We keep getting asked for a painted bombe chest: swelling front and sides, curved legs, two drawers for linen or papers, in olive green. Buyers are furnishing ordinary heated homes, so expect the wood's moisture to swing by about 5 points over a year. It's a middle-priced piece and we'd make 300 a year. We're a small furniture works with the usual saws, planers, presses, a router and a spray booth, and we can buy from timber, board, veneer, metalwork, glass, upholstery and fittings suppliers.

It has to fit a 1,250 mm stretch of wall under a 900 mm sill, and stand out no more than 700 mm, counting everything that sticks out. Two people carry it, so keep it under 55 kg. Each drawer should be at least 700 wide, 350 deep and 130 mm high inside, take 15 kg, start to open with 40 N or less, and pull out 350 mm. Each needs its own lock, and nobody should get at a locked drawer through the other one. The top takes 50 kg. I don't want to see more than 2 mm of sag anywhere, or gaps over 4 mm round the drawers, and nothing may jam in damp weather.

Children climb on these. It must meet ASTM F2057 without being fixed to the wall: both drawers out, back feet raised 11 mm, a 27 kg child (267 N) on the edge of a drawer front. I want that to hold with 15 kg in each drawer too. Supply a wall restraint as well, but don't rely on it.

## Design

**What decides the design: the child on the drawer**

The legs' strength is easy here and balance is not. Open drawers carry up to 30 kg of contents and their own weight forward, with a 267 N child on the outer edge, against a 55 kg limit. So I settle feet, travel and weight together.

I measure x from the centre line, y back from the face of the neck and z up from the floor.

- The bulge stands 34 mm forward of the neck. With 300 mm of travel, the front's outer edge reaches y = -334.
- The front feet reach forward to y = -61. On soft flooring the chest tips about the middles of its glides, at y = -45. On a hard floor it tips about their front rims, further forward, and takes more.
- The child's moment is 267 N x 0.289 m = 77 N·m.
- The case, estimated at 34.4 kg centred at y = 301, resists with 34.4 x 9.81 x 0.346 = 117 N·m. The open drawers and the raised back feet use up part of the difference.

My estimate is that it tips at 328 N with empty drawers and 293 N with 15 kg in each. Three choices hold that margin:

| Change | Estimated tipping force, 15 kg in each drawer |
|---|---|
| As designed | 293 N |
| 350 mm travel | 190 N |
| Toes at y = -50 | 255 N |
| Toes level with the bulge, y = -34 | 205 N |
| 6 mm back instead of 18 mm | 220 N |

All four alternatives fall below 267 N. I therefore give up the 350 mm pull.

**A curved skin round straight drawers**

The case is 1,100 mm wide at the bulge, 1,032 at the neck and 785 high. Four posts, each in one piece with its leg, carry everything. The curves live in the posts, side panels and drawer fronts; the drawer boxes stay square.

| Choice | Taken | Rejected, and why |
|---|---|---|
| Drawer box | Straight sides, 810 mm apart | Sides that follow the swell: more room than the 700 mm asked, but no upright face for a slide |
| Side skin | Moulded plywood, 9 mm | Solid pine: a blank about 58 mm thick, and 410 mm of width moves about 3 mm in 5 points of moisture |
| Drawer guides | Ball-bearing slides | Waxed wood: 0.18 x 22 kg x 9.81 = 39 N to start, with no margin once the wax wears |
| Leg | One piece with the post | Separate leg: a joint 150 mm above the floor would take about 37 N·m |

With the child on an open drawer and 15 kg in each, each front foot carries about 520 N. It stands forward and outboard of the leg, so the leg bends both ways; at the section's corner this adds up to about 2.2 MPa, at z = 60 to 100. Even cut 30° across the grain, pine takes more than 10 MPa in bending.

**Getting drawer loads into the posts**

The slides must stand at x = 433, 13 mm outside the drawer sides, but the posts' wood starts 20 to 35 mm further out. A side rail 67 mm wide and 40 high bridges that step. Its tenon, 20 x 40 x 29.5 mm, sits flush with the outer face.

With the child on an open, full drawer, the front tenon takes (134 N x 825 mm + 108 N x 587 mm) / 440 mm, about 400 N. That acts 62 mm inboard, so the twist is about 25 N·m. Without any help from glue, the cheeks see roughly 3 MPa at their corners; pine crushes across the grain at about 5 MPa. A child at the end of the front puts nearly all the 267 N on one slide: (267 N x 825 mm + 108 N x 587 mm) / 440 mm = 645 N, which brings the cheeks to about that limit. The glued joint must be tested with the load there before release.

The long front and rear rails carry no drawer. Two 8 mm dowels at each end are enough.

**Drawers that swell without jamming**

The grain of fronts and sides runs level, so they grow in height. The slides sit near mid-height and the wood moves both ways from there. Between the two slides, 212 mm of front moves 212 x 5 x 0.16% = 1.7 mm in quarter-sawn wood. The gap between the fronts is 3 mm, as is the gap under the top rail. Beside the posts, where there is little movement, it is 2 mm.

The upper front laps over the middle rail, so no rail shows between the drawers. The lower front carries the scalloped apron with it. Both fronts are hollowed behind the swell, because weight there travels forward with the drawer.

**Lock, key and pull in one place**

Each lock has a 25 mm backset and throws its bolt 8 mm: 3 mm across the gap and 5 mm into the rail above. The key, turned a quarter away from the keyhole, bears on the lock's plate and serves as the pull. That keeps the front clear. The cost is that a drawer without its key has no handle.

A 4 mm dust panel under each drawer covers what lies below it. The middle one is 1,068 mm wide and the bottom one 998, because the case swells between them. At 998 mm the middle one would leave about 36 mm open at each side, and from there an 11 mm gap leads over the lower drawer's side.

**Pieces and how they are made at 300 a year**

Three hundred a year pays for one press form and some drilling jigs, but not for special cutters.

| Piece | Material | Process, and what it asks |
|---|---|---|
| Posts | Pine, glued up | Routed from two sides, joints first; hollows larger than the cutter |
| Drawer fronts | Pine, glued up from quarter-sawn strips | Brought to about 9% moisture, which I take as the middle of the swing, before they are cut to height; joints and hollow routed in a flat back, then one profile swept along the face |
| Side panels | Nine 1 mm veneers | Pressed in a heated form, then scalloped on the router |
| Side and long rails | Pine | Sawn from planed stock; tenoned, grooved or slotted where needed, and drilled |
| Drawer sides, backs | Pine, 15 mm | Sawn, dadoed, grooved; both ends of a side alike, so one piece serves left and right |
| Top | MDF, 25 mm | Routed from sheet, edge moulded on three sides |
| Back | MDF, 18 mm | Routed from sheet; the weight is wanted |
| Dust panels, drawer bottoms | Plywood, 4 and 6 mm | Sawn from sheet |

Faces that show with the drawers shut are sprayed green and joints stay bare for glue.

Bought: four 400 mm slides with 300 mm travel, rated 45 kg a pair until stronger ones are chosen; locks with keys, escutcheons, 25 mm nylon glides, beech dowels, screws, and a webbing strap with two brackets, one of them for the wall. Two 4 x 45 mm screws and two plugs for that one aren't in the model yet; they must be added, in a bag tied to the strap.

**Order of assembly**

1. Glue each side: rear post, two side rails, panel, front post.
2. Put together the middle and bottom frames, each round its dust panel, which is glued to the front rail only.
3. Dowel the frames and top rails into one side, then close the case with the other.
4. Screw the top on from below, glueing it to the front rail. Fit the glides. Paint.
5. Fit lock, escutcheon and key to each front. Lower the glued drawer box into the front's slots, slide the bottom in from behind and screw it.
6. Screw on runners and tracks, then the back and the strap.
7. Slide in the drawers until their latches catch.

**Check against the brief**

| Target | Verdict |
|---|---|
| 1,250 wide, 900 high, 700 deep | Met: 1,100 x 785 x 629 mm, with keys and strap |
| Under 55 kg | Met: 49.5 kg |
| Drawer inside 700 x 350 x 130 | Met: 810 x 410, 187 and 158 mm high; 400 mm deep at the upper lock |
| 15 kg a drawer, sag under 2 mm | To be tested: about 1.3 mm calculated in the bottom, but the droop of an open drawer on its slides is not known |
| 50 kg on the top, sag under 2 mm | Met by calculation for a spread load: half of it on the front rail and the strip of top glued to it (pine 9,000 MPa, MDF 3,000 MPa) gives 5 x 245 N x (888 mm)³ / (384 x 3.8 x 10⁹ N·mm²) = 0.6 mm, and twice that with creep is still under 2 mm |
| Opens at 40 N or less | To be tested: about 30 N expected, to leave the slide's detent, but the stronger slides may hold harder |
| 350 mm pull | **Missed: 300 mm**, given up against tipping. Is that enough for you, or shall we work out 350 mm with the feet further forward still? |
| Gaps up to 4 mm, no jamming | To be tested: built in the middle of the moisture swing, 2 mm at the posts and 2.2 to 3.8 mm between the fronts, so near the limit that the gap must be measured on a chest at its driest. Built at the damp end, that gap would open to 4.7 mm, which is why the fronts are brought to mid-swing moisture before they are cut to height |
| Separate locks, no way through | Met: a lock for each drawer, and between the drawers a dust panel that ends 1 mm short of the side panels |
| ASTM F2057, unanchored | To be tested: 328 N estimated, 267 N needed |
| The same with 15 kg in each drawer | **Missed** by the slides: child, drawer and contents put 49 kg on a pair rated 45 kg, so stronger ones, still with 300 mm travel, must be chosen and tested with that load; they may need more room. The balance is to be tested: 293 N estimated |
| Wall restraint | Not complete: strap and both brackets are there, but the screws and plugs for the wall must still be added |
| Middle price | Not costed |

The full-drawer tipping case is the weak spot. On soft flooring the estimate of 293 N is only a tenth above the child's weight, and with the feet 11 mm further back it would fall below it, to 255 N. Nobody should thin the back, lengthen the travel or move the feet without repeating the sum. The legs are also cut up to 30° across the grain near the foot, so dragging a full chest is their worst treatment.

To the buyer: the model that follows still has the slides rated 45 kg a pair, and lacks the wall bracket's screws and plugs. Its release waits for the stronger slides, those screws and plugs, the test of the side rails' glued joints and the tipping tests, since a child could be hurt, for the tests of droop, opening force and gaps, and for your answer on the pull.

design.py (build123d, millimetres) builds the pieces and their assembly, and ends with product, the parts list, where each made piece names the folder of its shop programs. Its other words: bodies: what moves as one, the first standing still; joins: how the copies of a body hold; joints: a tree, each at 0 in the pose drawn; flexible: thin and springy; stops: copies that meet at the end of a range; followers: pushed along until they touch; order: each copy with the way it comes from, and how far; show: about six seconds of the product at work; carries: the load of its use; yearly: how many are made in a year; spec: the ratings, loads, sizes and flows of such a product.

FILE: design.py
"""Two-drawer bombe chest. x runs from the centre line, y back from the face of the neck, z up from the floor."""
from math import asin, degrees, sqrt

from build123d import *


# Case
CASE_TOP = 760
NECK, BULGE = 516, 550  # half widths
SWELL = 34  # of the front beyond the neck
REAR = 538
TOE, FOOT_L = -61, 32  # the front feet stand well forward, against tipping
TOP_T, OVERHANG = 25, 15
STEP_H, STEP_W, OVOLO_R = 3, 9, 8  # moulding of the top
EASE_R = 2  # eased edges
GLIDE_D, GLIDE_H, GLIDE_WEB = 25, 3, 2
FRONT_POST_BACK, REAR_POST_FACE = 66, 476

# Curves, as corners (across, height, radius) from the top down
OUTER = [(NECK, CASE_TOP, 0), (NECK, 677, 75), (BULGE, 562, 350), (BULGE, 410, 500), (471, 174, 475), (510, GLIDE_H, 0)]
INNER = [(444, CASE_TOP, 0), (444, 664, 75), (479, 560, 200), (479, 461, 260), (445, 335, 150), (421, 180, 520), (473, GLIDE_H, 0)]
FACE = [(0, CASE_TOP, 0), (0, 674, 75), (-SWELL, 580, 300), (-SWELL, 430, 380), (30, 195, 480), (TOE, GLIDE_H, 0)]  # depths
FRONT_HEEL = [(FRONT_POST_BACK, CASE_TOP, 0), (FRONT_POST_BACK, 165, 380), (TOE + FOOT_L, GLIDE_H, 0)]
REAR_SHIN = [(REAR_POST_FACE, CASE_TOP, 0), (REAR_POST_FACE, 190, 1200), (REAR - FOOT_L, GLIDE_H, 0)]
APRON = [(-450, 208, 0), (-334, 331, 170), (0, 171, 500), (334, 331, 170), (450, 208, 0)]
TIP_R = 3  # the apron's pointed ends are rounded so that they don't chip

# Joints
FIT, END_PLAY = 0.2, 0.5
PLY = 6
DOWEL_D, DOWEL_L, DOWEL_EDGE, DOWEL_HOLE = 8, 40, 10, 21  # fluted dowels, drawn plain and 0.1 under for the glue
TENON_T, MORTISE_DEPTH, RELIEF_R, RELIEF_IN = 20, 30, 3.5, 2.4
GROOVE_Z, RAIL_GROOVE = 10, 12
SMALL, LARGE = (3, 20), (4, 45)  # countersunk wood screws
PAN_SHORT, PAN_LONG = (3.9, 13), (3.9, 25)  # pan-head screws of the slides
PILOT = {SMALL: 2.1, LARGE: 2.8, PAN_SHORT: 2.8, PAN_LONG: 2.8}
SCREW_PLAY, PILOT_OVER = 0.4, 0.5

# Sides and back
VENEERS, VENEER_T = 9, 1  # of a side panel
PANEL_T, PANEL_PLAY, PANEL_SETBACK, PANEL_GROOVE, PANEL_FOOT = VENEERS * VENEER_T, 0.6, 6, 10, 262
SIDE_APRON = [(-200, 0, 0), (-135, 52, 80), (0, -14, 190), (135, 52, 80), (200, 0, 0)]
SIDE_SPAN, SIDE_Y = REAR_POST_FACE - FRONT_POST_BACK, (REAR_POST_FACE + FRONT_POST_BACK) / 2
PANEL_W = SIDE_SPAN + 2 * (PANEL_GROOVE - END_PLAY)
TENON_X, SIDE_RAIL_H = 490, 40
BACK_T = 18  # the heavy back is the counterweight of the open drawers
BACK_Y, BACK_LAP, REBATE_R = REAR - BACK_T, 14, 11
BACK_SCREW_X = (-375, -125, 125, 375)

# Frames: height of the underside, thickness, and front edge of the front rail
GAP, HEAD_GAP = 2, 3  # beside and behind the drawer fronts; over them, where the wood swells
FRONT_BACK, REBATE_Y = 24, -20  # flat back of the drawer fronts, and the rebate of the upper one
RAIL_T, TOP_RAIL_T = 20, 25
RAIL_Z = {"top": CASE_TOP - TOP_RAIL_T, "middle": 504, "bottom": 302}
RAIL_H = {"top": TOP_RAIL_T, "middle": RAIL_T, "bottom": RAIL_T}
RAIL_EDGE = {"top": 3, "middle": REBATE_Y + GAP, "bottom": FRONT_BACK + GAP}
FRAME_FRONT, FRAME_REAR = FRONT_POST_BACK + RAIL_GROOVE, REAR_POST_FACE - RAIL_GROOVE  # inner edges of the rails
DUST_W, DUST_T = {"middle": 1068, "bottom": 998}, 4  # the dust panels reach out between the posts to the side panels
TOP_SCREW_X, TOP_SCREW_Y = (-330, -110, 110, 330), {"front": 42, "rear": 492}
TOP_SCREWS = [(x, y) for y in TOP_SCREW_Y.values() for x in TOP_SCREW_X]
BACK_SCREWS = [(x, REAR, RAIL_Z[level] + RAIL_H[level] / 2) for level in RAIL_Z for x in BACK_SCREW_X]

# Restraint against tipping
STRAP_W, STRAP_L, STRAP_T, STRAP_Z = 10, 150, 1.2, CASE_TOP - TOP_RAIL_T / 2
BRACKET_L, BRACKET_W, BRACKET_T, BRACKET_SCREW_X = 56, 14, 2.5, (-20, 20)
EYE_L, EYE_H = 14, 3
BRACKET_H = EYE_H + 2 * BRACKET_T

# Drawers
ABOVE, BELOW = {"upper": "top", "lower": "middle"}, {"upper": "middle", "lower": "bottom"}
DRAWER_LIFT = 5  # a drawer hangs on its slides, clear of the rail below
DRAWER_TOP = {d: RAIL_Z[ABOVE[d]] - HEAD_GAP for d in ABOVE}
DRAWER_Z = {d: RAIL_Z[BELOW[d]] + RAIL_T + DRAWER_LIFT for d in ABOVE}
DRAWER_H = {d: DRAWER_TOP[d] - DRAWER_Z[d] for d in ABOVE}
INSIDE_W, INSIDE_L, WALL = 810, 410, 15
HEAD, TONGUE, DADO_DEPTH = 10, 6, 5  # corner joints: the head is the end of a side beyond its dado
BOTTOM_Z, BOTTOM_GROOVE, BOTTOM_SCREW_X = 13, 6, (-300, -100, 100, 300)
BOX_SIDE_L = HEAD + TONGUE + INSIDE_L + WALL + HEAD
DADO_Y = BOX_SIDE_L / 2 - HEAD - (TONGUE + FIT) / 2
BOX_SIDE_END = FRONT_BACK - TONGUE - HEAD
BOX_SIDE_Y = BOX_SIDE_END + BOX_SIDE_L / 2
BOX_REAR = FRONT_BACK + INSIDE_L + WALL
BOX_BACK_Z = BOTTOM_Z + PLY / 2
BOTTOM_W, BOTTOM_L = INSIDE_W + 2 * (BOTTOM_GROOVE - END_PLAY), INSIDE_L + WALL + BOTTOM_GROOVE - END_PLAY

# Ball-bearing slides of three-quarter extension, for the standard side space of 12.7 to 13.5
SLIDE_L, SLIDE_H, SLIDE_SPACE, SLIDE_T = 400, 35, 13, 1.2
STROKE = 0.75 * SLIDE_L
SLIDE_X, SLIDE_Y = INSIDE_W / 2 + WALL + SLIDE_SPACE, BOX_SIDE_END + BOX_SIDE_L - SLIDE_L  # face of the side rails; front end of the slides
SLIDE_Z = {"upper": 615, "lower": 400}  # near the middle of the drawer sides, which swell both ways from there
TRACK_W, RUNNER_W, RUNNER_H, BALL_D, BALL_PLAY = 10.5, 10, 22, 7.5, 0.05
TAB_L, TAB_W, TAB_H = 3, 7, 10
TRACK_SCREW_Y, RUNNER_SCREW_Y = (-176, -144, 144, 176), (-144, -80, 80, 144)  # system 32, from the middle of the side rail and of the drawer side

# Locks and keys
BACKSET = 25  # standard backset of a drawer lock
KEY_Z = {d: DRAWER_TOP[d] - BACKSET for d in ABOVE}
FACE_Y = {"upper": 0, "lower": -SWELL}
LOCK_Y = {d: FACE_Y[d] + FRONT_BACK for d in ABOVE}
SHANK_D, BOW_W, BOW_L, BOW_T, BOW_OUT = 5, 36, 24, 5, 36
ESCUTCHEON_D, ESCUTCHEON_W, ESCUTCHEON_IN, ESCUTCHEON_OUT, KEYHOLE_W = 14, 10, 4, 1, 7
THROW, LOCK_PLAY, COLLAR_PLAY = 8, 0.1, 1
PLATE_W, PLATE_H, PLATE_T, LOCK_W, LOCK_T = 62, 44, 1.5, 34, 10
BOLT_W, BOLT_T, TAIL_X, TAIL_W, TAIL_H = 20, 5, 6.5, 8, 30
BOLT_Y, BIT, BIT_L = PLATE_T + LOCK_PLAY + BOLT_T / 2, 7.5, 7
BIT_R = BIT + SHANK_D / 2 + LOCK_PLAY  # the room in which the bit turns
KEY_OUT, KEY_OVER = 90, degrees(asin((TAIL_X - SHANK_D / 2) / BIT))  # the bit lies in the keyhole; so far past it, it meets the bolt's tail
KEY_RANGE = [KEY_OUT - 180 - KEY_OVER, KEY_OUT + 360 + KEY_OVER]
LOCK_SCREWS = [(x, z) for x in (-24, 24) for z in (14, -12)]
BOLT_SLOT_L, BOLT_SLOT_W, BOLT_SLOT_DEPTH = 30, 7, 8

# Hollows behind the swell, which lighten the fronts; the lower one is open at the top and takes the lock
HOLLOW_W, HOLLOW_R = 780, 12
HOLLOW_Y = {"upper": -5, "lower": LOCK_Y["lower"]}
HOLLOW_Z = {"upper": (555, 630), "lower": (390, DRAWER_TOP["lower"] + HOLLOW_R)}

LOW = (Align.CENTER, Align.CENTER, Align.MIN)
HANG = (Align.CENTER, Align.MAX)


def wall(y):
    """The upright plane at y, facing the viewer."""
    return Plane.XZ.offset(-y)


def curve(corners, low=None, high=None):
    """The line through corners, rounded at each, or its part between two heights."""
    with BuildLine() as line:
        FilletPolyline([c[:2] for c in corners], radius=[c[2] for c in corners[1:-1]])
        for height, keep in ((low, Keep.BOTTOM), (high, Keep.TOP)):
            if height:
                split(bisect_by=wall(height), keep=keep)
    return line.wire()


def across(corners, z):
    """Where a straight stretch of a curve lies at height z."""
    (x0, z0, _), (x1, z1, _) = next((a, b) for a, b in zip(corners, corners[1:]) if b[1] <= z <= a[1])
    return x0 + (x1 - x0) * (z - z0) / (z1 - z0)


def shifted(corners, by, hand=1):
    return [(hand * (x + by), z, r) for x, z, r in corners]


def upright(at):
    return [(at, CASE_TOP, 0), (at, GLIDE_H, 0)]


def between(one, other):
    """The area between two curves."""
    with BuildSketch() as area:
        with BuildLine():
            for corners in (one, other):
                if len(corners) > 2:
                    add(curve(corners))
                else:
                    Line(*[c[:2] for c in corners])
            for end in (0, -1):
                Line(one[end][:2], other[end][:2])
        make_face()
    return area.sketch


def opening(margin, low, high):
    """The area between the posts from low to high, wider by a margin at each side."""
    with BuildSketch() as area:
        add(between(shifted(INNER, margin, -1), shifted(INNER, margin)))
        with Locations((0, high)):
            Rectangle(2 * BULGE, high - low, align=HANG, mode=Mode.INTERSECT)
    return area.sketch


def band(line, width):
    """A strip along a line, with round ends."""
    return Face(line.offset_2d(width / 2))


def slot(x, low, high, width):
    """An upright slot between two centres."""
    with BuildSketch() as area:
        SlotCenterPoint((x, (low + high) / 2), (x, high), width)
    return area.sketch


def level_slot(reach, z, width):
    """A level slot between centres at -reach and reach."""
    with BuildSketch() as area:
        SlotCenterPoint((0, z), (reach, z), width)
    return area.sketch


def face_rim(part):
    """The edges round a piece's curved face."""
    edges = [e for f in part.faces() if f.normal_at().Y < -0.5 for e in f.edges()]
    return [e for e in edges if edges.count(e) == 1]


def pilot_depth(screw, through):
    return screw[1] - through + PILOT_OVER


def pilot_hole(screw, through):
    Hole(PILOT[screw] / 2, pilot_depth(screw, through))


def screw_hole(screw):
    CounterSinkHole((screw[0] + SCREW_PLAY) / 2, screw[0], counter_sink_angle=90)


def dowel_places(level, end):
    """Middles of the two dowels at the right-hand end of a front or rear rail."""
    z = RAIL_Z[level] + RAIL_H[level] / 2
    first, last = (RAIL_EDGE[level], FRONT_POST_BACK) if end == "front" else (REAR_POST_FACE, BACK_Y)
    return [(across(INNER, z), y, z) for y in (first + DOWEL_EDGE, last - DOWEL_EDGE)]


def foot_place(end):
    first, last = (FACE[-1][0], FRONT_HEEL[-1][0]) if end == "front" else (REAR_SHIN[-1][0], REAR)
    return (OUTER[-1][0] + INNER[-1][0]) / 2, (first + last) / 2, GLIDE_H


def panel_line(top=CASE_TOP, thickness=PANEL_T):
    """The middle of the side panel's thickness; its lowest stretch is straight."""
    corners = [(NECK, top, 0), *OUTER[1:4], (across(OUTER, PANEL_FOOT), PANEL_FOOT, 0)]
    lines = [curve(corners).offset_2d(PANEL_SETBACK + thickness / 2, side=side, closed=False) for side in (Side.LEFT, Side.RIGHT)]
    return min(lines, key=lambda line: line.center().X)


def panel_foot():
    """The plane of the side panel's lowest stretch."""
    low, high = panel_line().edges().sort_by(Axis.Y)[0].vertices().sort_by(Axis.Y)
    return Plane((low.X, 0, low.Y), x_dir=(0, 1, 0), z_dir=(high.Y - low.Y, 0, low.X - high.X))


def panel_groove():
    """The panel is glued to its outer flank; the play lies behind, out of sight."""
    return band(panel_line(CASE_TOP + PANEL_T, PANEL_T + PANEL_PLAY - FIT), PANEL_T + PANEL_PLAY)


def mortise(z):
    """Its corners are relieved, so that the square tenon seats and sets the height of the slide."""
    width, height = TENON_T + FIT, SIDE_RAIL_H + FIT
    with BuildSketch() as area:
        with Locations((TENON_X, z)):
            Rectangle(width, height)
            with GridLocations(width - 2 * RELIEF_IN, height - 2 * RELIEF_IN, 2, 2):
                Circle(RELIEF_R)
    return area.sketch


def back_rebate():
    return band(curve(shifted(INNER, BACK_LAP + 1 - REBATE_R), low=RAIL_Z["bottom"] - 3), 2 * REBATE_R)


def make_post(end, hand):
    """A corner post with its leg; hand is 1 on the right and -1 on the left."""
    with BuildPart() as post:
        with BuildSketch(Plane.XZ):
            add(between(INNER, OUTER))
        extrude(amount=2 * REAR, both=True)
        with BuildSketch(Plane.YZ):
            add(between(FACE, FRONT_HEEL) if end == "front" else between(REAR_SHIN, upright(REAR)))
        extrude(amount=2 * BULGE, both=True, mode=Mode.INTERSECT)
        if end == "front":
            fillet([e for e in face_rim(post.part) if e.bounding_box().size.Z > 0.01], EASE_R)
        else:
            with BuildSketch(wall(BACK_Y)):
                add(back_rebate())
            extrude(amount=BACK_T, dir=(0, 1, 0), mode=Mode.SUBTRACT)
        joint_face = wall(FRONT_POST_BACK if end == "front" else REAR_POST_FACE)
        for shape, depth in ((panel_groove(), PANEL_GROOVE), ([mortise(z) for z in SLIDE_Z.values()], MORTISE_DEPTH)):
            with BuildSketch(joint_face):
                add(shape)
            extrude(amount=depth, both=True, mode=Mode.SUBTRACT)
        with Locations([Location(p, (0, 90, 0)) for level in RAIL_Z for p in dowel_places(level, end)]):
            Hole(DOWEL_D / 2, DOWEL_HOLE)
        with Locations(foot_place(end)):
            pilot_hole(SMALL, GLIDE_WEB)
    return post.part if hand > 0 else mirror(post.part, Plane.YZ)


def make_side_panel():
    """Moulded plywood: thin veneers, crossed and glued in a heated form."""
    line = panel_line()
    with BuildPart() as panel:
        with BuildSketch(Plane.XZ):
            with BuildLine():
                sides = [add(line.offset_2d(PANEL_T / 2, side=side, closed=False)) for side in (Side.LEFT, Side.RIGHT)]
                for end in (0, -1):
                    Line(*[side.vertices().sort_by(Axis.Y)[end] for side in sides])
            make_face()
        extrude(amount=PANEL_W / 2, both=True)
        with BuildSketch(panel_foot()):
            add(below(SIDE_APRON))
        extrude(amount=PANEL_T, both=True, mode=Mode.SUBTRACT)
    return panel.part


def below(corners):
    """The waste under a scalloped edge."""
    return between(corners, [(x, -PANEL_T, 0) for x, _, _ in (corners[0], corners[-1])])


def make_side_rail():
    """Carries a slide on its inner face, and has a barefaced tenon in each post."""
    with BuildPart() as rail:
        Box(TENON_X + TENON_T / 2 - SLIDE_X, SIDE_SPAN, SIDE_RAIL_H, align=(Align.MIN, Align.CENTER, Align.CENTER))
        with Locations((TENON_X - SLIDE_X, 0)):
            Box(TENON_T, SIDE_SPAN + 2 * (MORTISE_DEPTH - END_PLAY), SIDE_RAIL_H)
        with Locations([Location((0, y, 0), (0, -90, 0)) for y in TRACK_SCREW_Y]):
            pilot_hole(PAN_LONG, SLIDE_T)
    return rail.part


def rail_edges(level, end):
    """y of a rail's outer and inner edge."""
    return (RAIL_EDGE[level], FRAME_FRONT) if end == "front" else (BACK_Y, FRAME_REAR)


def bolt_slot(level):
    """The slot that the lock of the drawer under this rail shoots into."""
    drawer = next(d for d in ABOVE if ABOVE[d] == level)
    with BuildSketch(Plane.XY.offset(RAIL_Z[level] + BOLT_SLOT_DEPTH)) as area:
        with Locations((0, LOCK_Y[drawer] + BOLT_Y)):
            SlotOverall(BOLT_SLOT_L, BOLT_SLOT_W)
    return area.sketch


def make_rail(level, end):
    """A long rail, dowelled between two posts. The lower ones are grooved for a dust panel."""
    low, high = RAIL_Z[level], RAIL_Z[level] + RAIL_H[level]
    outer, inner = rail_edges(level, end)
    with BuildPart() as rail:
        with BuildSketch(wall((outer + inner) / 2)):
            add(opening(0, low, high))
        extrude(amount=abs(outer - inner) / 2, both=True)
        with Locations([Location((hand * x, y, z), (0, 90, 0)) for x, y, z in dowel_places(level, end) for hand in (1, -1)]):
            Hole(DOWEL_D / 2, DOWEL_HOLE)
        if level == "top":
            with Locations([Location((x, TOP_SCREW_Y[end], low), (180, 0, 0)) for x in TOP_SCREW_X]):
                screw_hole(LARGE)
        else:
            with Locations((0, inner, low + GROOVE_Z)):
                Box(2 * BULGE, 2 * RAIL_GROOVE, DUST_T + FIT, mode=Mode.SUBTRACT)
        if end == "rear":
            with Locations([Location((x, BACK_Y, (low + high) / 2), (90, 0, 0)) for x in BACK_SCREW_X]):
                pilot_hole(LARGE, BACK_T)
            if level == "top":
                with Locations([Location((x, BACK_Y, STRAP_Z), (90, 0, 0)) for x in BRACKET_SCREW_X]):
                    pilot_hole(LARGE, BACK_T + BRACKET_T)
        elif level != "bottom":
            extrude(bolt_slot(level), amount=-BOLT_SLOT_DEPTH, mode=Mode.SUBTRACT)
    return rail.part


def make_dust_panel(level):
    with BuildPart() as panel:
        Box(DUST_W[level], SIDE_SPAN - 2 * END_PLAY, DUST_T)
    return panel.part


def make_back():
    with BuildPart() as back:
        with BuildSketch(wall(REAR)):
            add(opening(BACK_LAP, RAIL_Z["bottom"], CASE_TOP))
        extrude(amount=BACK_T, dir=(0, -1, 0))
        with Locations([Location(p, (-90, 0, 0)) for p in BACK_SCREWS]):
            screw_hole(LARGE)
        with Locations([Location((x, REAR, STRAP_Z), (90, 0, 0)) for x in BRACKET_SCREW_X]):
            Hole((LARGE[0] + SCREW_PLAY) / 2)
    return back.part


def make_top():
    width, depth, corner = 2 * (NECK + OVERHANG), REAR + OVERHANG, (Align.CENTER, Align.MAX, Align.MIN)
    with BuildPart() as top:
        with Locations((0, REAR)):
            Box(width, depth, TOP_T - STEP_H, align=corner)
        for side, radius in ((-1, OVOLO_R), (0, EASE_R)):
            fillet(top.faces().sort_by(Axis.Z)[side].edges().sort_by(Axis.Y)[:-1], radius)
        with Locations((0, REAR, TOP_T - STEP_H)):
            Box(width - 2 * STEP_W, depth - STEP_W, STEP_H, align=corner)
        with Locations(TOP_SCREWS):
            pilot_hole(LARGE, RAIL_H["top"])
    return top.part


def front_outline(drawer):
    with BuildSketch() as area:
        add(opening(-GAP, DRAWER_TOP["lower"] + HEAD_GAP if drawer == "upper" else APRON[0][1], DRAWER_TOP[drawer]))
        if drawer == "lower":
            add(below(APRON), mode=Mode.SUBTRACT)
            fillet([v for v in area.vertices().sort_by(Axis.Y)[:2]], TIP_R)
    return area.sketch


def side_slots(drawer, inner):
    """The two slots for the drawer's sides, from x = inner to the sides' outer faces."""
    outer = INSIDE_W / 2 + WALL
    low = DRAWER_Z[drawer] - (inner - INSIDE_W / 2) - (RAIL_T / 2 if drawer == "upper" else 0)
    return [slot(hand * (inner + outer) / 2, low, DRAWER_TOP[drawer] + WALL, outer - inner + FIT) for hand in (1, -1)]


def bottom_groove(drawer):
    return level_slot(INSIDE_W / 2 + 2 * DADO_DEPTH, DRAWER_Z[drawer] + BOTTOM_Z, PLY + FIT)


def hollow(drawer):
    low, high = HOLLOW_Z[drawer]
    with BuildSketch() as area:
        with Locations((0, high)):
            RectangleRounded(HOLLOW_W, high - low, HOLLOW_R, align=HANG)
    return area.sketch


def keyhole(z, head, width):
    with BuildSketch() as area:
        add(slot(0, z - BIT, z, width))
        with Locations((0, z)):
            Circle(head / 2)
    return area.sketch

def make_front(drawer):
    """A drawer front: curved face, hollowed back, and a lock joint for each side."""
    z = KEY_Z[drawer]
    with BuildPart() as front:
        with BuildSketch(wall(FRONT_BACK)):
            add(front_outline(drawer))
        extrude(amount=FRONT_BACK + SWELL + 1, dir=(0, -1, 0))
        with BuildSketch(Plane.YZ):
            add(between(upright(-2 * SWELL), FACE))
        extrude(amount=BULGE, both=True, mode=Mode.SUBTRACT)
        fillet(face_rim(front.part), EASE_R)
        cuts = [(side_slots(drawer, INSIDE_W / 2 + DADO_DEPTH), BOX_SIDE_END, FRONT_BACK),
                (side_slots(drawer, INSIDE_W / 2), BOX_SIDE_END, BOX_SIDE_END + HEAD + FIT / 2),
                (bottom_groove(drawer), FRONT_BACK - BOTTOM_GROOVE, FRONT_BACK),
                (hollow(drawer), HOLLOW_Y[drawer], FRONT_BACK),
                (keyhole(z, KEYHOLE_W, KEYHOLE_W), -SWELL, FRONT_BACK),
                (keyhole(z, ESCUTCHEON_D + FIT, ESCUTCHEON_W + FIT), -SWELL, FACE_Y[drawer] + ESCUTCHEON_IN)]
        if drawer == "upper":  # the rebate hides the middle rail
            cuts.append((opening(0, RAIL_Z["middle"], DRAWER_Z["upper"]), REBATE_Y, FRONT_BACK))
        for shape, near, far in cuts:
            with BuildSketch(wall(near)):
                add(shape)
            extrude(amount=far - near, dir=(0, 1, 0), mode=Mode.SUBTRACT)
        with Locations([Location((x, LOCK_Y[drawer], z + up), (90, 0, 0)) for x, up in LOCK_SCREWS]):
            pilot_hole(SMALL, PLATE_T)
    return front.part

def make_drawer_side(drawer):
    with BuildPart() as side:
        Box(WALL, BOX_SIDE_L, DRAWER_H[drawer], align=(Align.MIN, Align.CENTER, Align.MIN))
        with Locations((0, -DADO_Y), (0, DADO_Y)):
            Box(2 * DADO_DEPTH, TONGUE + FIT, DRAWER_H[drawer], align=LOW, mode=Mode.SUBTRACT)
        with Locations((0, 0, BOTTOM_Z)):
            Box(2 * BOTTOM_GROOVE, BOX_SIDE_L, PLY + FIT, mode=Mode.SUBTRACT)
        with Locations([Location((WALL, y, SLIDE_Z[drawer] - DRAWER_Z[drawer]), (0, 90, 0)) for y in RUNNER_SCREW_Y]):
            pilot_hole(PAN_SHORT, SLIDE_T)
    return side.part


def make_drawer_back(drawer):
    height, corner = DRAWER_H[drawer] - BOX_BACK_Z, (Align.CENTER, Align.MAX, Align.MIN)
    with BuildPart() as back:
        Box(INSIDE_W, WALL, height, align=corner)
        Box(INSIDE_W + 2 * (DADO_DEPTH - FIT), TONGUE, height, align=corner)
        with Locations([(x, -WALL / 2) for x in BOTTOM_SCREW_X]):
            pilot_hole(SMALL, PLY)
    return back.part


def make_drawer_bottom():
    with BuildPart() as bottom:
        Box(BOTTOM_W, BOTTOM_L, PLY, align=(Align.CENTER, Align.MAX, Align.MIN))
        with Locations([Location((x, -WALL / 2, 0), (180, 0, 0)) for x in BOTTOM_SCREW_X]):
            screw_hole(SMALL)
    return bottom.part


# Bought parts. A slide's origin is at its front end, on the face of the side rail.
def make_slide_track():
    """The slide's fixed member: out-stop in front, buffer behind. The buffer's hold-in detent is not drawn"""
    with BuildPart() as track:
        with BuildSketch(Plane.XZ):
            with Locations((-TRACK_W / 2, 0)):
                RectangleRounded(TRACK_W, SLIDE_H, 2 * SLIDE_T)
                RectangleRounded(TRACK_W - 2 * SLIDE_T, SLIDE_H - 2 * SLIDE_T, SLIDE_T, mode=Mode.SUBTRACT)
            with Locations((-TRACK_W, 0)):
                Rectangle(TRACK_W, RUNNER_H + 2 * SLIDE_T, mode=Mode.SUBTRACT)
        extrude(amount=-SLIDE_L)
        for y, height in ((0, TAB_H), (SLIDE_L - TAB_L, RUNNER_H)):
            with Locations((-SLIDE_T, y)):
                Box(TAB_W, TAB_L, height, align=(Align.MAX, Align.MIN, Align.CENTER))
        with Locations([Location((0, SIDE_Y - SLIDE_Y + y, 0), (0, 90, 0)) for y in TRACK_SCREW_Y]):
            Hole((LARGE[0] + SCREW_PLAY) / 2)
    return track.part


def make_slide_runner():
    """The slide's moving member, with the sprung latch that meets the out-stop. The two rows of balls are drawn as beads"""
    with BuildPart() as runner:
        with BuildSketch(Plane.XZ):
            for inset, mode in ((0, Mode.ADD), (SLIDE_T, Mode.SUBTRACT)):
                with Locations((inset - SLIDE_SPACE, 0)):
                    Rectangle(RUNNER_W, RUNNER_H - 2 * inset, align=(Align.MIN, Align.CENTER), mode=mode)
            with Locations([(-TRACK_W / 2, way * ((SLIDE_H - BALL_D) / 2 - SLIDE_T - BALL_PLAY)) for way in (1, -1)]):
                Circle(BALL_D / 2)
        extrude(amount=TAB_L - SLIDE_L)
        with Locations((SLIDE_T - SLIDE_SPACE, STROKE + TAB_L)):
            Box(TAB_W, TAB_L, TAB_H, align=(Align.MIN, Align.MIN, Align.CENTER))
        with Locations([Location((0, BOX_SIDE_Y - SLIDE_Y + y, 0), (0, 90, 0)) for y in RUNNER_SCREW_Y]):
            Hole((LARGE[0] + SCREW_PLAY) / 2)
    return runner.part


# The lock's origin is on the key's axis, on the face that it is screwed to.
def bolt_outline(play=0, travel=0):
    """The head stands over the key, and the tail hangs beside it."""
    with BuildSketch() as area:
        with Locations((0, BACKSET)):
            Rectangle(BOLT_W + 2 * play, BACKSET - BIT_R - END_PLAY, align=HANG)
        with Locations((TAIL_X + TAIL_W / 2, TAIL_H / 2 + travel)):
            Rectangle(TAIL_W + 2 * play, TAIL_H + travel, align=HANG)
    return area.sketch


def make_lock_case():
    bore = SHANK_D + 2 * LOCK_PLAY
    with BuildPart() as case:
        with Locations((0, 0, BACKSET)):
            for width, thickness in ((PLATE_W, PLATE_T), (LOCK_W, LOCK_T)):
                Box(width, thickness, PLATE_H, align=(Align.CENTER, Align.MIN, Align.MAX))
        with BuildSketch(wall(BOLT_Y)):
            add(bolt_outline(LOCK_PLAY, THROW))
        extrude(amount=BOLT_T / 2 + LOCK_PLAY, both=True, mode=Mode.SUBTRACT)
        with BuildSketch(wall(PLATE_T)):
            Circle(BIT_R)
        extrude(amount=-BIT_L - 2 * LOCK_PLAY, mode=Mode.SUBTRACT)
        with BuildSketch(wall(PLATE_T)):
            add(keyhole(0, bore, bore))
        extrude(amount=PLATE_T, mode=Mode.SUBTRACT)
        with Locations(Rotation(90, 0, 0)):
            Hole(bore / 2)
        with Locations([Location((x, PLATE_T, z), (-90, 0, 0)) for x, z in LOCK_SCREWS]):
            screw_hole(SMALL)
    return case.part


def make_lock_bolt():
    with BuildPart() as bolt:
        with BuildSketch(wall(BOLT_Y)):
            add(bolt_outline())
            with Locations((0, -THROW / 2)):  # the gate: the bit enters it, throws the bolt and leaves it again
                Rectangle(2 * BIT_R, 2 * sqrt(BIT_R ** 2 - TAIL_X ** 2) - THROW, mode=Mode.SUBTRACT)
        extrude(amount=BOLT_T / 2, both=True)
    return bolt.part


def make_key():
    face, bow = -FRONT_BACK - ESCUTCHEON_OUT, -FRONT_BACK - BOW_OUT
    with BuildPart() as key:
        with BuildSketch(Plane.XY):
            with Locations((0, bow)):
                Ellipse(BOW_W / 2, BOW_L / 2)
                Ellipse(BOW_W / 2 - BOW_T, BOW_L / 2 - BOW_T, mode=Mode.SUBTRACT)
        extrude(amount=BOW_T / 2, both=True)
        fillet(key.edges().filter_by(GeomType.ELLIPSE), 0.4 * BOW_T)
        with BuildSketch(wall(LOCK_T)):
            Circle(SHANK_D / 2)
        extrude(amount=LOCK_T - bow - BOW_L / 2)
        with Locations((0, bow + BOW_L / 2)):
            Sphere(0.8 * SHANK_D)
        with BuildSketch(wall(face - COLLAR_PLAY)):  # collar
            Circle(0.8 * SHANK_D)
        extrude(amount=BOW_T / 2)
        with BuildSketch(wall(PLATE_T + LOCK_PLAY)):  # bit
            with Locations((-BIT / 2, 0)):
                SlotCenterToCenter(BIT, SHANK_D)
        extrude(amount=-BIT_L)
    return key.part


def make_escutcheon():
    with BuildPart() as escutcheon:
        with BuildSketch(wall(ESCUTCHEON_IN)):
            add(keyhole(0, ESCUTCHEON_D, ESCUTCHEON_W))
            add(keyhole(0, SHANK_D + 1, SHANK_D + 1), mode=Mode.SUBTRACT)
        extrude(amount=ESCUTCHEON_IN + ESCUTCHEON_OUT, dir=(0, -1, 0))
    return escutcheon.part


def make_glide():
    with BuildPart() as glide:
        Cylinder(GLIDE_D / 2, GLIDE_H, align=(Align.CENTER, Align.CENTER, Align.MAX))
        fillet(glide.edges().sort_by(Axis.Z)[0], GLIDE_H / 2)
        with Locations(Location((0, 0, -GLIDE_H), (180, 0, 0))):
            Hole(SMALL[0] + 0.5, GLIDE_H - GLIDE_WEB)
        with Locations(Location((0, 0, -GLIDE_WEB), (180, 0, 0))):
            screw_hole(SMALL)
    return glide.part


def make_strap_bracket():
    """One is screwed to the rear top rail. The other hangs in the strap until the owner screws it to a wall stud."""
    with BuildPart() as bracket:
        Box(BRACKET_L, BRACKET_W, BRACKET_T, align=LOW)
        Box(EYE_L + 2 * BRACKET_T, BRACKET_W, BRACKET_H, align=LOW)
        with Locations((0, 0, BRACKET_T)):
            Box(EYE_L, BRACKET_W, EYE_H, align=LOW, mode=Mode.SUBTRACT)
        with Locations([(x, 0, BRACKET_T) for x in BRACKET_SCREW_X]):
            screw_hole(LARGE)
    return bracket.part


def make_wall_strap():
    """A loop of webbing through the eyes of both brackets; its buckle is not drawn"""
    with BuildPart() as strap:
        with BuildSketch(Plane.YZ):
            with Locations((STRAP_L / 2, BRACKET_H - BRACKET_T / 2)):
                RectangleRounded(STRAP_L + BRACKET_W + 2 * STRAP_T, BRACKET_T + FIT + 2 * STRAP_T, STRAP_T)
                Rectangle(STRAP_L + BRACKET_W, BRACKET_T + FIT, mode=Mode.SUBTRACT)
        extrude(amount=STRAP_W / 2, both=True)
    return strap.part


def make_dowel():
    with BuildPart() as dowel:
        Cylinder((DOWEL_D - 0.1) / 2, DOWEL_L, rotation=(0, 90, 0))
        chamfer(dowel.edges().filter_by(GeomType.CIRCLE), 1)
    return dowel.part


def make_screw(d, length):
    with BuildPart() as screw:
        with BuildSketch(Plane.XZ):
            Polygon((0, 0), (0, -length), (0.04 * d, -length), (d / 2, 1.2 * d - length), (d / 2, -d / 2), (d, 0), align=None)
        revolve()
    return screw.part


def make_pan_screw(d, length):
    with BuildPart() as screw:
        with BuildSketch(Plane.XZ):
            Polygon((0, 0), (0, -length), (0.1 * d, -length), (d / 2, 0.8 * d - length), (d / 2, 0), align=None)
        revolve()
        Cylinder(0.95 * d, 0.83 * d, align=LOW)
        fillet(screw.edges().sort_by(Axis.Z)[-1], 0.4 * d)
    return screw.part


def pair(x, y, z):
    """Places of a right-hand copy and, turned about, of the left-hand one."""
    return [Location((x, y, z)), Location((-x, y, z), (0, 0, 180))]


if __name__ == "__main__":
    panel, side_rail, bottom = make_side_panel(), make_side_rail(), make_drawer_bottom()
    upper_side, lower_side, track, runner = make_drawer_side("upper"), make_drawer_side("lower"), make_slide_track(), make_slide_runner()
    case, bolt, key, escutcheon = make_lock_case(), make_lock_bolt(), make_key(), make_escutcheon()
    glide, dowel, small, large = make_glide(), make_dowel(), make_screw(*SMALL), make_screw(*LARGE)
    pan_short, pan_long = make_pan_screw(*PAN_SHORT), make_pan_screw(*PAN_LONG)
    anchor, bracket = Location((0, REAR, STRAP_Z), (-90, 0, 0)), make_strap_bracket()
    feet = [Location((hand * x, y, z)) for x, y, z in map(foot_place, ("front", "rear")) for hand in (1, -1)]
    locks = [Location((0, LOCK_Y[d], KEY_Z[d])) for d in ABOVE]
    slides = [Location((hand * SLIDE_X, SLIDE_Y, SLIDE_Z[d]), (0, 90 - 90 * hand, 0)) for d in ABOVE for hand in (1, -1)]
    floors = [Location((0, BOX_REAR, DRAWER_Z[d] + BOTTOM_Z - PLY / 2)) for d in ABOVE]
    assembly = Compound(children=[
        Location((0, 0, CASE_TOP)) * make_top(),  # Top-1
        Location() * make_post("front", 1),  # Right front post-1
        Location() * make_post("front", -1),  # Left front post-1
        Location() * make_post("rear", 1),  # Right rear post-1
        Location() * make_post("rear", -1),  # Left rear post-1
        *[place * panel for place in pair(0, SIDE_Y, 0)],  # Side panel
        *[place * side_rail for d in ABOVE for place in pair(SLIDE_X, SIDE_Y, SLIDE_Z[d])],  # Side rail
        Location() * make_rail("top", "front"),  # Front top rail-1
        Location() * make_rail("middle", "front"),  # Front middle rail-1
        Location() * make_rail("bottom", "front"),  # Front bottom rail-1
        Location() * make_rail("top", "rear"),  # Rear top rail-1
        Location() * make_rail("middle", "rear"),  # Rear middle rail-1
        Location() * make_rail("bottom", "rear"),  # Rear bottom rail-1
        Location((0, SIDE_Y, RAIL_Z["middle"] + GROOVE_Z)) * make_dust_panel("middle"),  # Middle dust panel-1
        Location((0, SIDE_Y, RAIL_Z["bottom"] + GROOVE_Z)) * make_dust_panel("bottom"),  # Bottom dust panel-1
        Location() * make_back(),  # Back-1
        *[Location((hand * x, y, z)) * dowel for level in RAIL_Z for hand in (1, -1) for end in ("front", "rear") for x, y, z in dowel_places(level, end)],  # Dowel
        *[place * glide for place in feet],  # Glide
        *[place * Location((0, 0, -GLIDE_WEB), (180, 0, 0)) * small for place in feet],  # Glide screw
        *[Location((x, y, RAIL_Z["top"]), (180, 0, 0)) * large for x, y in TOP_SCREWS],  # Top screw
        *[Location(p, (-90, 0, 0)) * large for p in BACK_SCREWS],  # Back screw
        anchor * make_wall_strap(),  # Wall strap-1
        *[anchor * Pos(Y=down) * bracket for down in (0, STRAP_L)],  # Strap bracket
        *[anchor * Pos(x, 0, BRACKET_T) * large for x in BRACKET_SCREW_X],  # Bracket screw
        Location() * make_front("upper"),  # Upper drawer front-1
        Location() * make_front("lower"),  # Lower drawer front-1
        *[place * upper_side for place in pair(INSIDE_W / 2, BOX_SIDE_Y, DRAWER_Z["upper"])],  # Upper drawer side
        *[place * lower_side for place in pair(INSIDE_W / 2, BOX_SIDE_Y, DRAWER_Z["lower"])],  # Lower drawer side
        Location((0, BOX_REAR, DRAWER_Z["upper"] + BOX_BACK_Z)) * make_drawer_back("upper"),  # Upper drawer back-1
        Location((0, BOX_REAR, DRAWER_Z["lower"] + BOX_BACK_Z)) * make_drawer_back("lower"),  # Lower drawer back-1
        *[place * bottom for place in floors],  # Drawer bottom
        *[place * Location((x, -WALL / 2, 0), (180, 0, 0)) * small for place in floors for x in BOTTOM_SCREW_X],  # Bottom screw
        *[place * track for place in slides],  # Slide track
        *[place * runner for place in slides],  # Slide runner
        *[place * Location((-SLIDE_T, SIDE_Y - SLIDE_Y + y, 0), (0, -90, 0)) * pan_long for place in slides for y in TRACK_SCREW_Y],  # Track screw
        *[place * Location((SLIDE_T - SLIDE_SPACE, BOX_SIDE_Y - SLIDE_Y + y, 0), (0, 90, 0)) * pan_short for place in slides for y in RUNNER_SCREW_Y],  # Runner screw
        *[place * case for place in locks],  # Lock case
        *[place * bolt for place in locks],  # Lock bolt
        *[place * key for place in locks],  # Key
        *[place * Location((x, PLATE_T, z), (-90, 0, 0)) * small for place in locks for x, z in LOCK_SCREWS],  # Lock screw
        *[Location((0, FACE_Y[d], KEY_Z[d])) * escutcheon for d in ABOVE],  # Escutcheon
    ])


# What holds, what moves, and the order of assembly
def copies(name, first, count=1):
    return [f"{name}-{n}" for n in range(first, first + count)]


def put(names, way=None, travel=None):
    return {"put": names, "from": way, "travel": travel} if way else {"put": names}


def made(name, material, finish=None):
    return {name: {"folder": name.lower().replace(" ", "_"), "material": material, "finish": finish or material}}


GREEN, BRONZE = "#626140 paint", "#3d332b paint"
POPLAR = "pine"
LOCK = f"drawer lock, {BACKSET} mm backset, with sprung lever and key"
SLIDE = f"ball-bearing drawer slide {SLIDE_H} x {SLIDE_L}, {STROKE:g} travel, 45 kg a pair, with hold-in detent and release latch"
FORE, AFT, UP, DOWN, RIGHT, LEFT = [0, -1, 0], [0, 1, 0], [0, 0, 1], [0, 0, -1], [1, 0, 0], [-1, 0, 0]
pieces, bodies, joins, joints, stops, followers, order = {}, {"case": []}, [], [], [], [], []

for n, (hand, name) in enumerate(((1, "Right"), (-1, "Left")), 1):
    posts, members = [f"{name} front post-1", f"{name} rear post-1"], [f"Side panel-{n}", f"Side rail-{n}", f"Side rail-{n + 2}"]
    pieces |= made(f"{name} front post", POPLAR, GREEN) | made(f"{name} rear post", POPLAR, GREEN)
    joins += [[member, post, "glue"] for member in members for post in posts]
    order.append({"group": f"{name} side", "steps": [put(posts[1:]), put(members, FORE, 50), put(posts[:1], FORE, 50)]})

dowels = {"Right": [], "Left": []}
for n, level in enumerate(RAIL_Z):
    rails = [f"Front {level} rail-1", f"Rear {level} rail-1"]
    pieces |= made(f"Front {level} rail", POPLAR, None if n else GREEN) | made(f"Rear {level} rail", POPLAR)
    if n:
        dust = f"{level.title()} dust panel"
        pieces |= made(dust, "plywood")
        joins.append([f"{dust}-1", rails[0], "glue"])
        order.append({"group": f"{level} frame", "steps": [put(rails[1:]), put([f"{dust}-1"], FORE, 30), put(rails[:1], FORE, 30)]})
    for k, name in enumerate(dowels):
        for i, dowel in enumerate(copies("Dowel", 8 * n + 4 * k + 1, 4)):
            joins += [[dowel, rails[i // 2], "glue"], [dowel, f"{name} {('front', 'rear')[i // 2]} post-1", "glue"]]
            dowels[name].append(dowel)

joins.append(["Top-1", "Front top rail-1", "glue"])
order += [put(["@Left side"]), put(dowels["Left"], RIGHT, DOWEL_L), put(["Front top rail-1", "Rear top rail-1"], RIGHT, 120),
          put(["@middle frame"], RIGHT, 120), put(["@bottom frame"], RIGHT, 120), put(dowels["Right"], RIGHT, DOWEL_L), put(["@Right side"], RIGHT, 120),
          put(["Top-1"], UP, 40), put(copies("Top screw", 1, len(TOP_SCREWS)), DOWN, 50),
          put(copies("Glide", 1, 4), DOWN, 10), put(copies("Glide screw", 1, 4), DOWN, 25)]

for n, d in enumerate(ABOVE, 1):
    name, axis = f"{d.title()} drawer", [0, LOCK_Y[d], KEY_Z[d]]
    front, back, sides, floor = f"{name} front-1", f"{name} back-1", copies(f"{name} side", 1, 2), f"Drawer bottom-{n}"
    case, bolt, key, escutcheon = [f"{piece}-{n}" for piece in ("Lock case", "Lock bolt", "Key", "Escutcheon")]
    tracks, runners = copies("Slide track", 2 * n - 1, 2), copies("Slide runner", 2 * n - 1, 2)
    track_screws, runner_screws = copies("Track screw", 8 * n - 7, 8), copies("Runner screw", 8 * n - 7, 8)
    lock_screws, floor_screws = copies("Lock screw", 4 * n - 3, 4), copies("Bottom screw", 4 * n - 3, 4)
    pieces |= made(f"{name} front", POPLAR, GREEN) | made(f"{name} side", POPLAR) | made(f"{name} back", POPLAR)
    bodies |= {f"{d} drawer": [front, back, *sides, floor, *runners, case, escutcheon, *runner_screws, *lock_screws, *floor_screws], f"{d} key": [key], f"{d} bolt": [bolt]}
    joins += [[side, end, "glue"] for side in sides for end in (front, back)] + [[escutcheon, front, "glue"]]
    joints += [
        {"name": f"{d} drawer", "type": "slide", "on": "case", "moves": f"{d} drawer", "at": [0, SIDE_Y, SLIDE_Z[d]], "axis": FORE, "range": [0, STROKE]},
        {"name": f"{d} key", "type": "hinge", "on": f"{d} drawer", "moves": f"{d} key", "at": axis, "axis": FORE, "range": KEY_RANGE},
        {"name": f"{d} bolt", "type": "slide", "on": f"{d} drawer", "moves": f"{d} bolt", "at": axis, "axis": UP,
         "range": [0, THROW], "holds_by": [bolt, case]}]  # the lock's sprung lever, which is not drawn, holds the bolt
    stops += [*[{"joint": f"{d} drawer", "at": end, "between": [runners[0], tracks[0]]} for end in (0, STROKE)],
              *[{"joint": f"{d} key", "at": end, "between": [key, bolt]} for end in KEY_RANGE],
              *[{"joint": f"{d} bolt", "at": end, "between": [bolt, case]} for end in (0, THROW)]]
    followers.append({"joint": f"{d} bolt", "between": [bolt, key], "pushed": True})
    order += [{"group": f"{d} box", "steps": [put([back]), put(sides[:1], RIGHT, 20), put(sides[1:], LEFT, 20)]},
              {"group": name, "steps": [put([front]), put([case, bolt], AFT, 50), put(lock_screws, AFT, 50), put([escutcheon], FORE, 10),
                                        put([key], FORE, 50) | {"turn": {"at": axis, "axis": FORE, "angle": KEY_OUT}},
                                        put([f"@{d} box"], UP, 240), put([floor], AFT, 450), put(floor_screws, DOWN, 30),
                                        put(runners[:1], RIGHT, 20), put(runner_screws[:4], RIGHT, 30), put(runners[1:], LEFT, 20), put(runner_screws[4:], LEFT, 30)]},
              put(tracks[:1], LEFT, 20), put(track_screws[:4], LEFT, 40), put(tracks[1:], RIGHT, 20), put(track_screws[4:], RIGHT, 40)]

order += [put(["Back-1"], AFT, 30), put(copies("Back screw", 1, len(BACK_SCREWS)), AFT, 50),
          put(copies("Strap bracket", 1, 2), AFT, 10), put(copies("Bracket screw", 1, 2), AFT, 50), put(["Wall strap-1"]) | {"in_place": "threaded"},
          put(["@Upper drawer"], FORE, 520), put(["@Lower drawer"], FORE, 520)]
joins += [["Wall strap-1", bracket, "linked"] for bracket in copies("Strap bracket", 1, 2)]

product = {
    "name": "Two-drawer bombe chest",
    "yearly": 300,
    "pieces": {
        **pieces, **made("Top", "MDF", GREEN), **made("Side panel", "plywood", GREEN), **made("Side rail", POPLAR),
        **made("Back", "MDF", GREEN), **made("Drawer bottom", "plywood"),
        "Dowel": {"bought": f"beech dowel {DOWEL_D} x {DOWEL_L}", "material": "beech", "finish": "beech"},
        "Glide": {"bought": f"screw-on nylon glide {GLIDE_D}", "material": "PA6", "finish": "dark brown plastic", "grams": 1},
        **{f"{use} screw": {"bought": "WOOD {}x{}".format(*LARGE)} for use in ("Top", "Back", "Bracket")},
        **{f"{use} screw": {"bought": "WOOD {}x{}".format(*SMALL)} for use in ("Bottom", "Glide", "Lock")},
        "Track screw": {"bought": "TAPPING {}x{}".format(*PAN_LONG)}, "Runner screw": {"bought": "TAPPING {}x{}".format(*PAN_SHORT)},
        "Slide track": {"bought": SLIDE, "material": "steel DC01", "finish": "zinc steel", "grams": 190},
        "Slide runner": {"bought": SLIDE, "material": "steel DC01", "finish": "zinc steel", "grams": 140},
        "Wall strap": {"bought": f"anti-tip strap of nylon webbing {STRAP_W} x {STRAP_T}, with steel buckle", "material": "PA6", "finish": "black plastic", "grams": 5, "flexible": True},
        "Strap bracket": {"bought": "steel anti-tip bracket with eye, two screws", "material": "steel DC01", "finish": "zinc steel", "grams": 20},
        "Lock case": {"bought": LOCK, "material": "steel DC01", "finish": "brass", "grams": 45},
        "Lock bolt": {"bought": LOCK, "material": "steel DC01", "finish": "zinc steel", "grams": 20},
        "Key": {"bought": LOCK, "material": "brass CC754S", "finish": BRONZE, "grams": 25},
        "Escutcheon": {"bought": "let-in brass keyhole escutcheon", "material": "brass CC754S", "finish": BRONZE, "grams": 5}},
    "bodies": bodies, "joins": joins, "joints": joints, "stops": stops, "followers": followers, "order": order,
    "carries": [{"on": ["Top-1"], "newtons": 500}, {"on": ["Drawer bottom-1"], "newtons": 150}, {"on": ["Drawer bottom-2"], "newtons": 150}],
    "show": [{"move": {"upper key": KEY_OUT + 360}, "seconds": 1.1}, {"move": {"upper key": 0}, "seconds": 1.1},
             {"move": {"lower drawer": STROKE}, "seconds": 1.4}, {"move": {"upper drawer": STROKE / 2}, "seconds": 1.2},
             {"move": {"upper drawer": 0, "lower drawer": 0}, "seconds": 1.6}],
    "spec": {"grams": 49500, "size": [2 * BULGE, REAR + BRACKET_H + STRAP_T + SWELL + BOW_OUT + BOW_L / 2, CASE_TOP + TOP_T],
             "loads": [*[{"joint": f"{d} drawer", "newtons": 200} for d in ABOVE],
                       *[{"on": f"{d.title()} drawer front-1", "newtons": 267, "way": DOWN} for d in ABOVE],  # the child of ASTM F2057
                       {"on": "Strap bracket-1", "newtons": 270, "way": AFT}]},  # the strap pulls on the bracket only while the chest is tipped forward
}
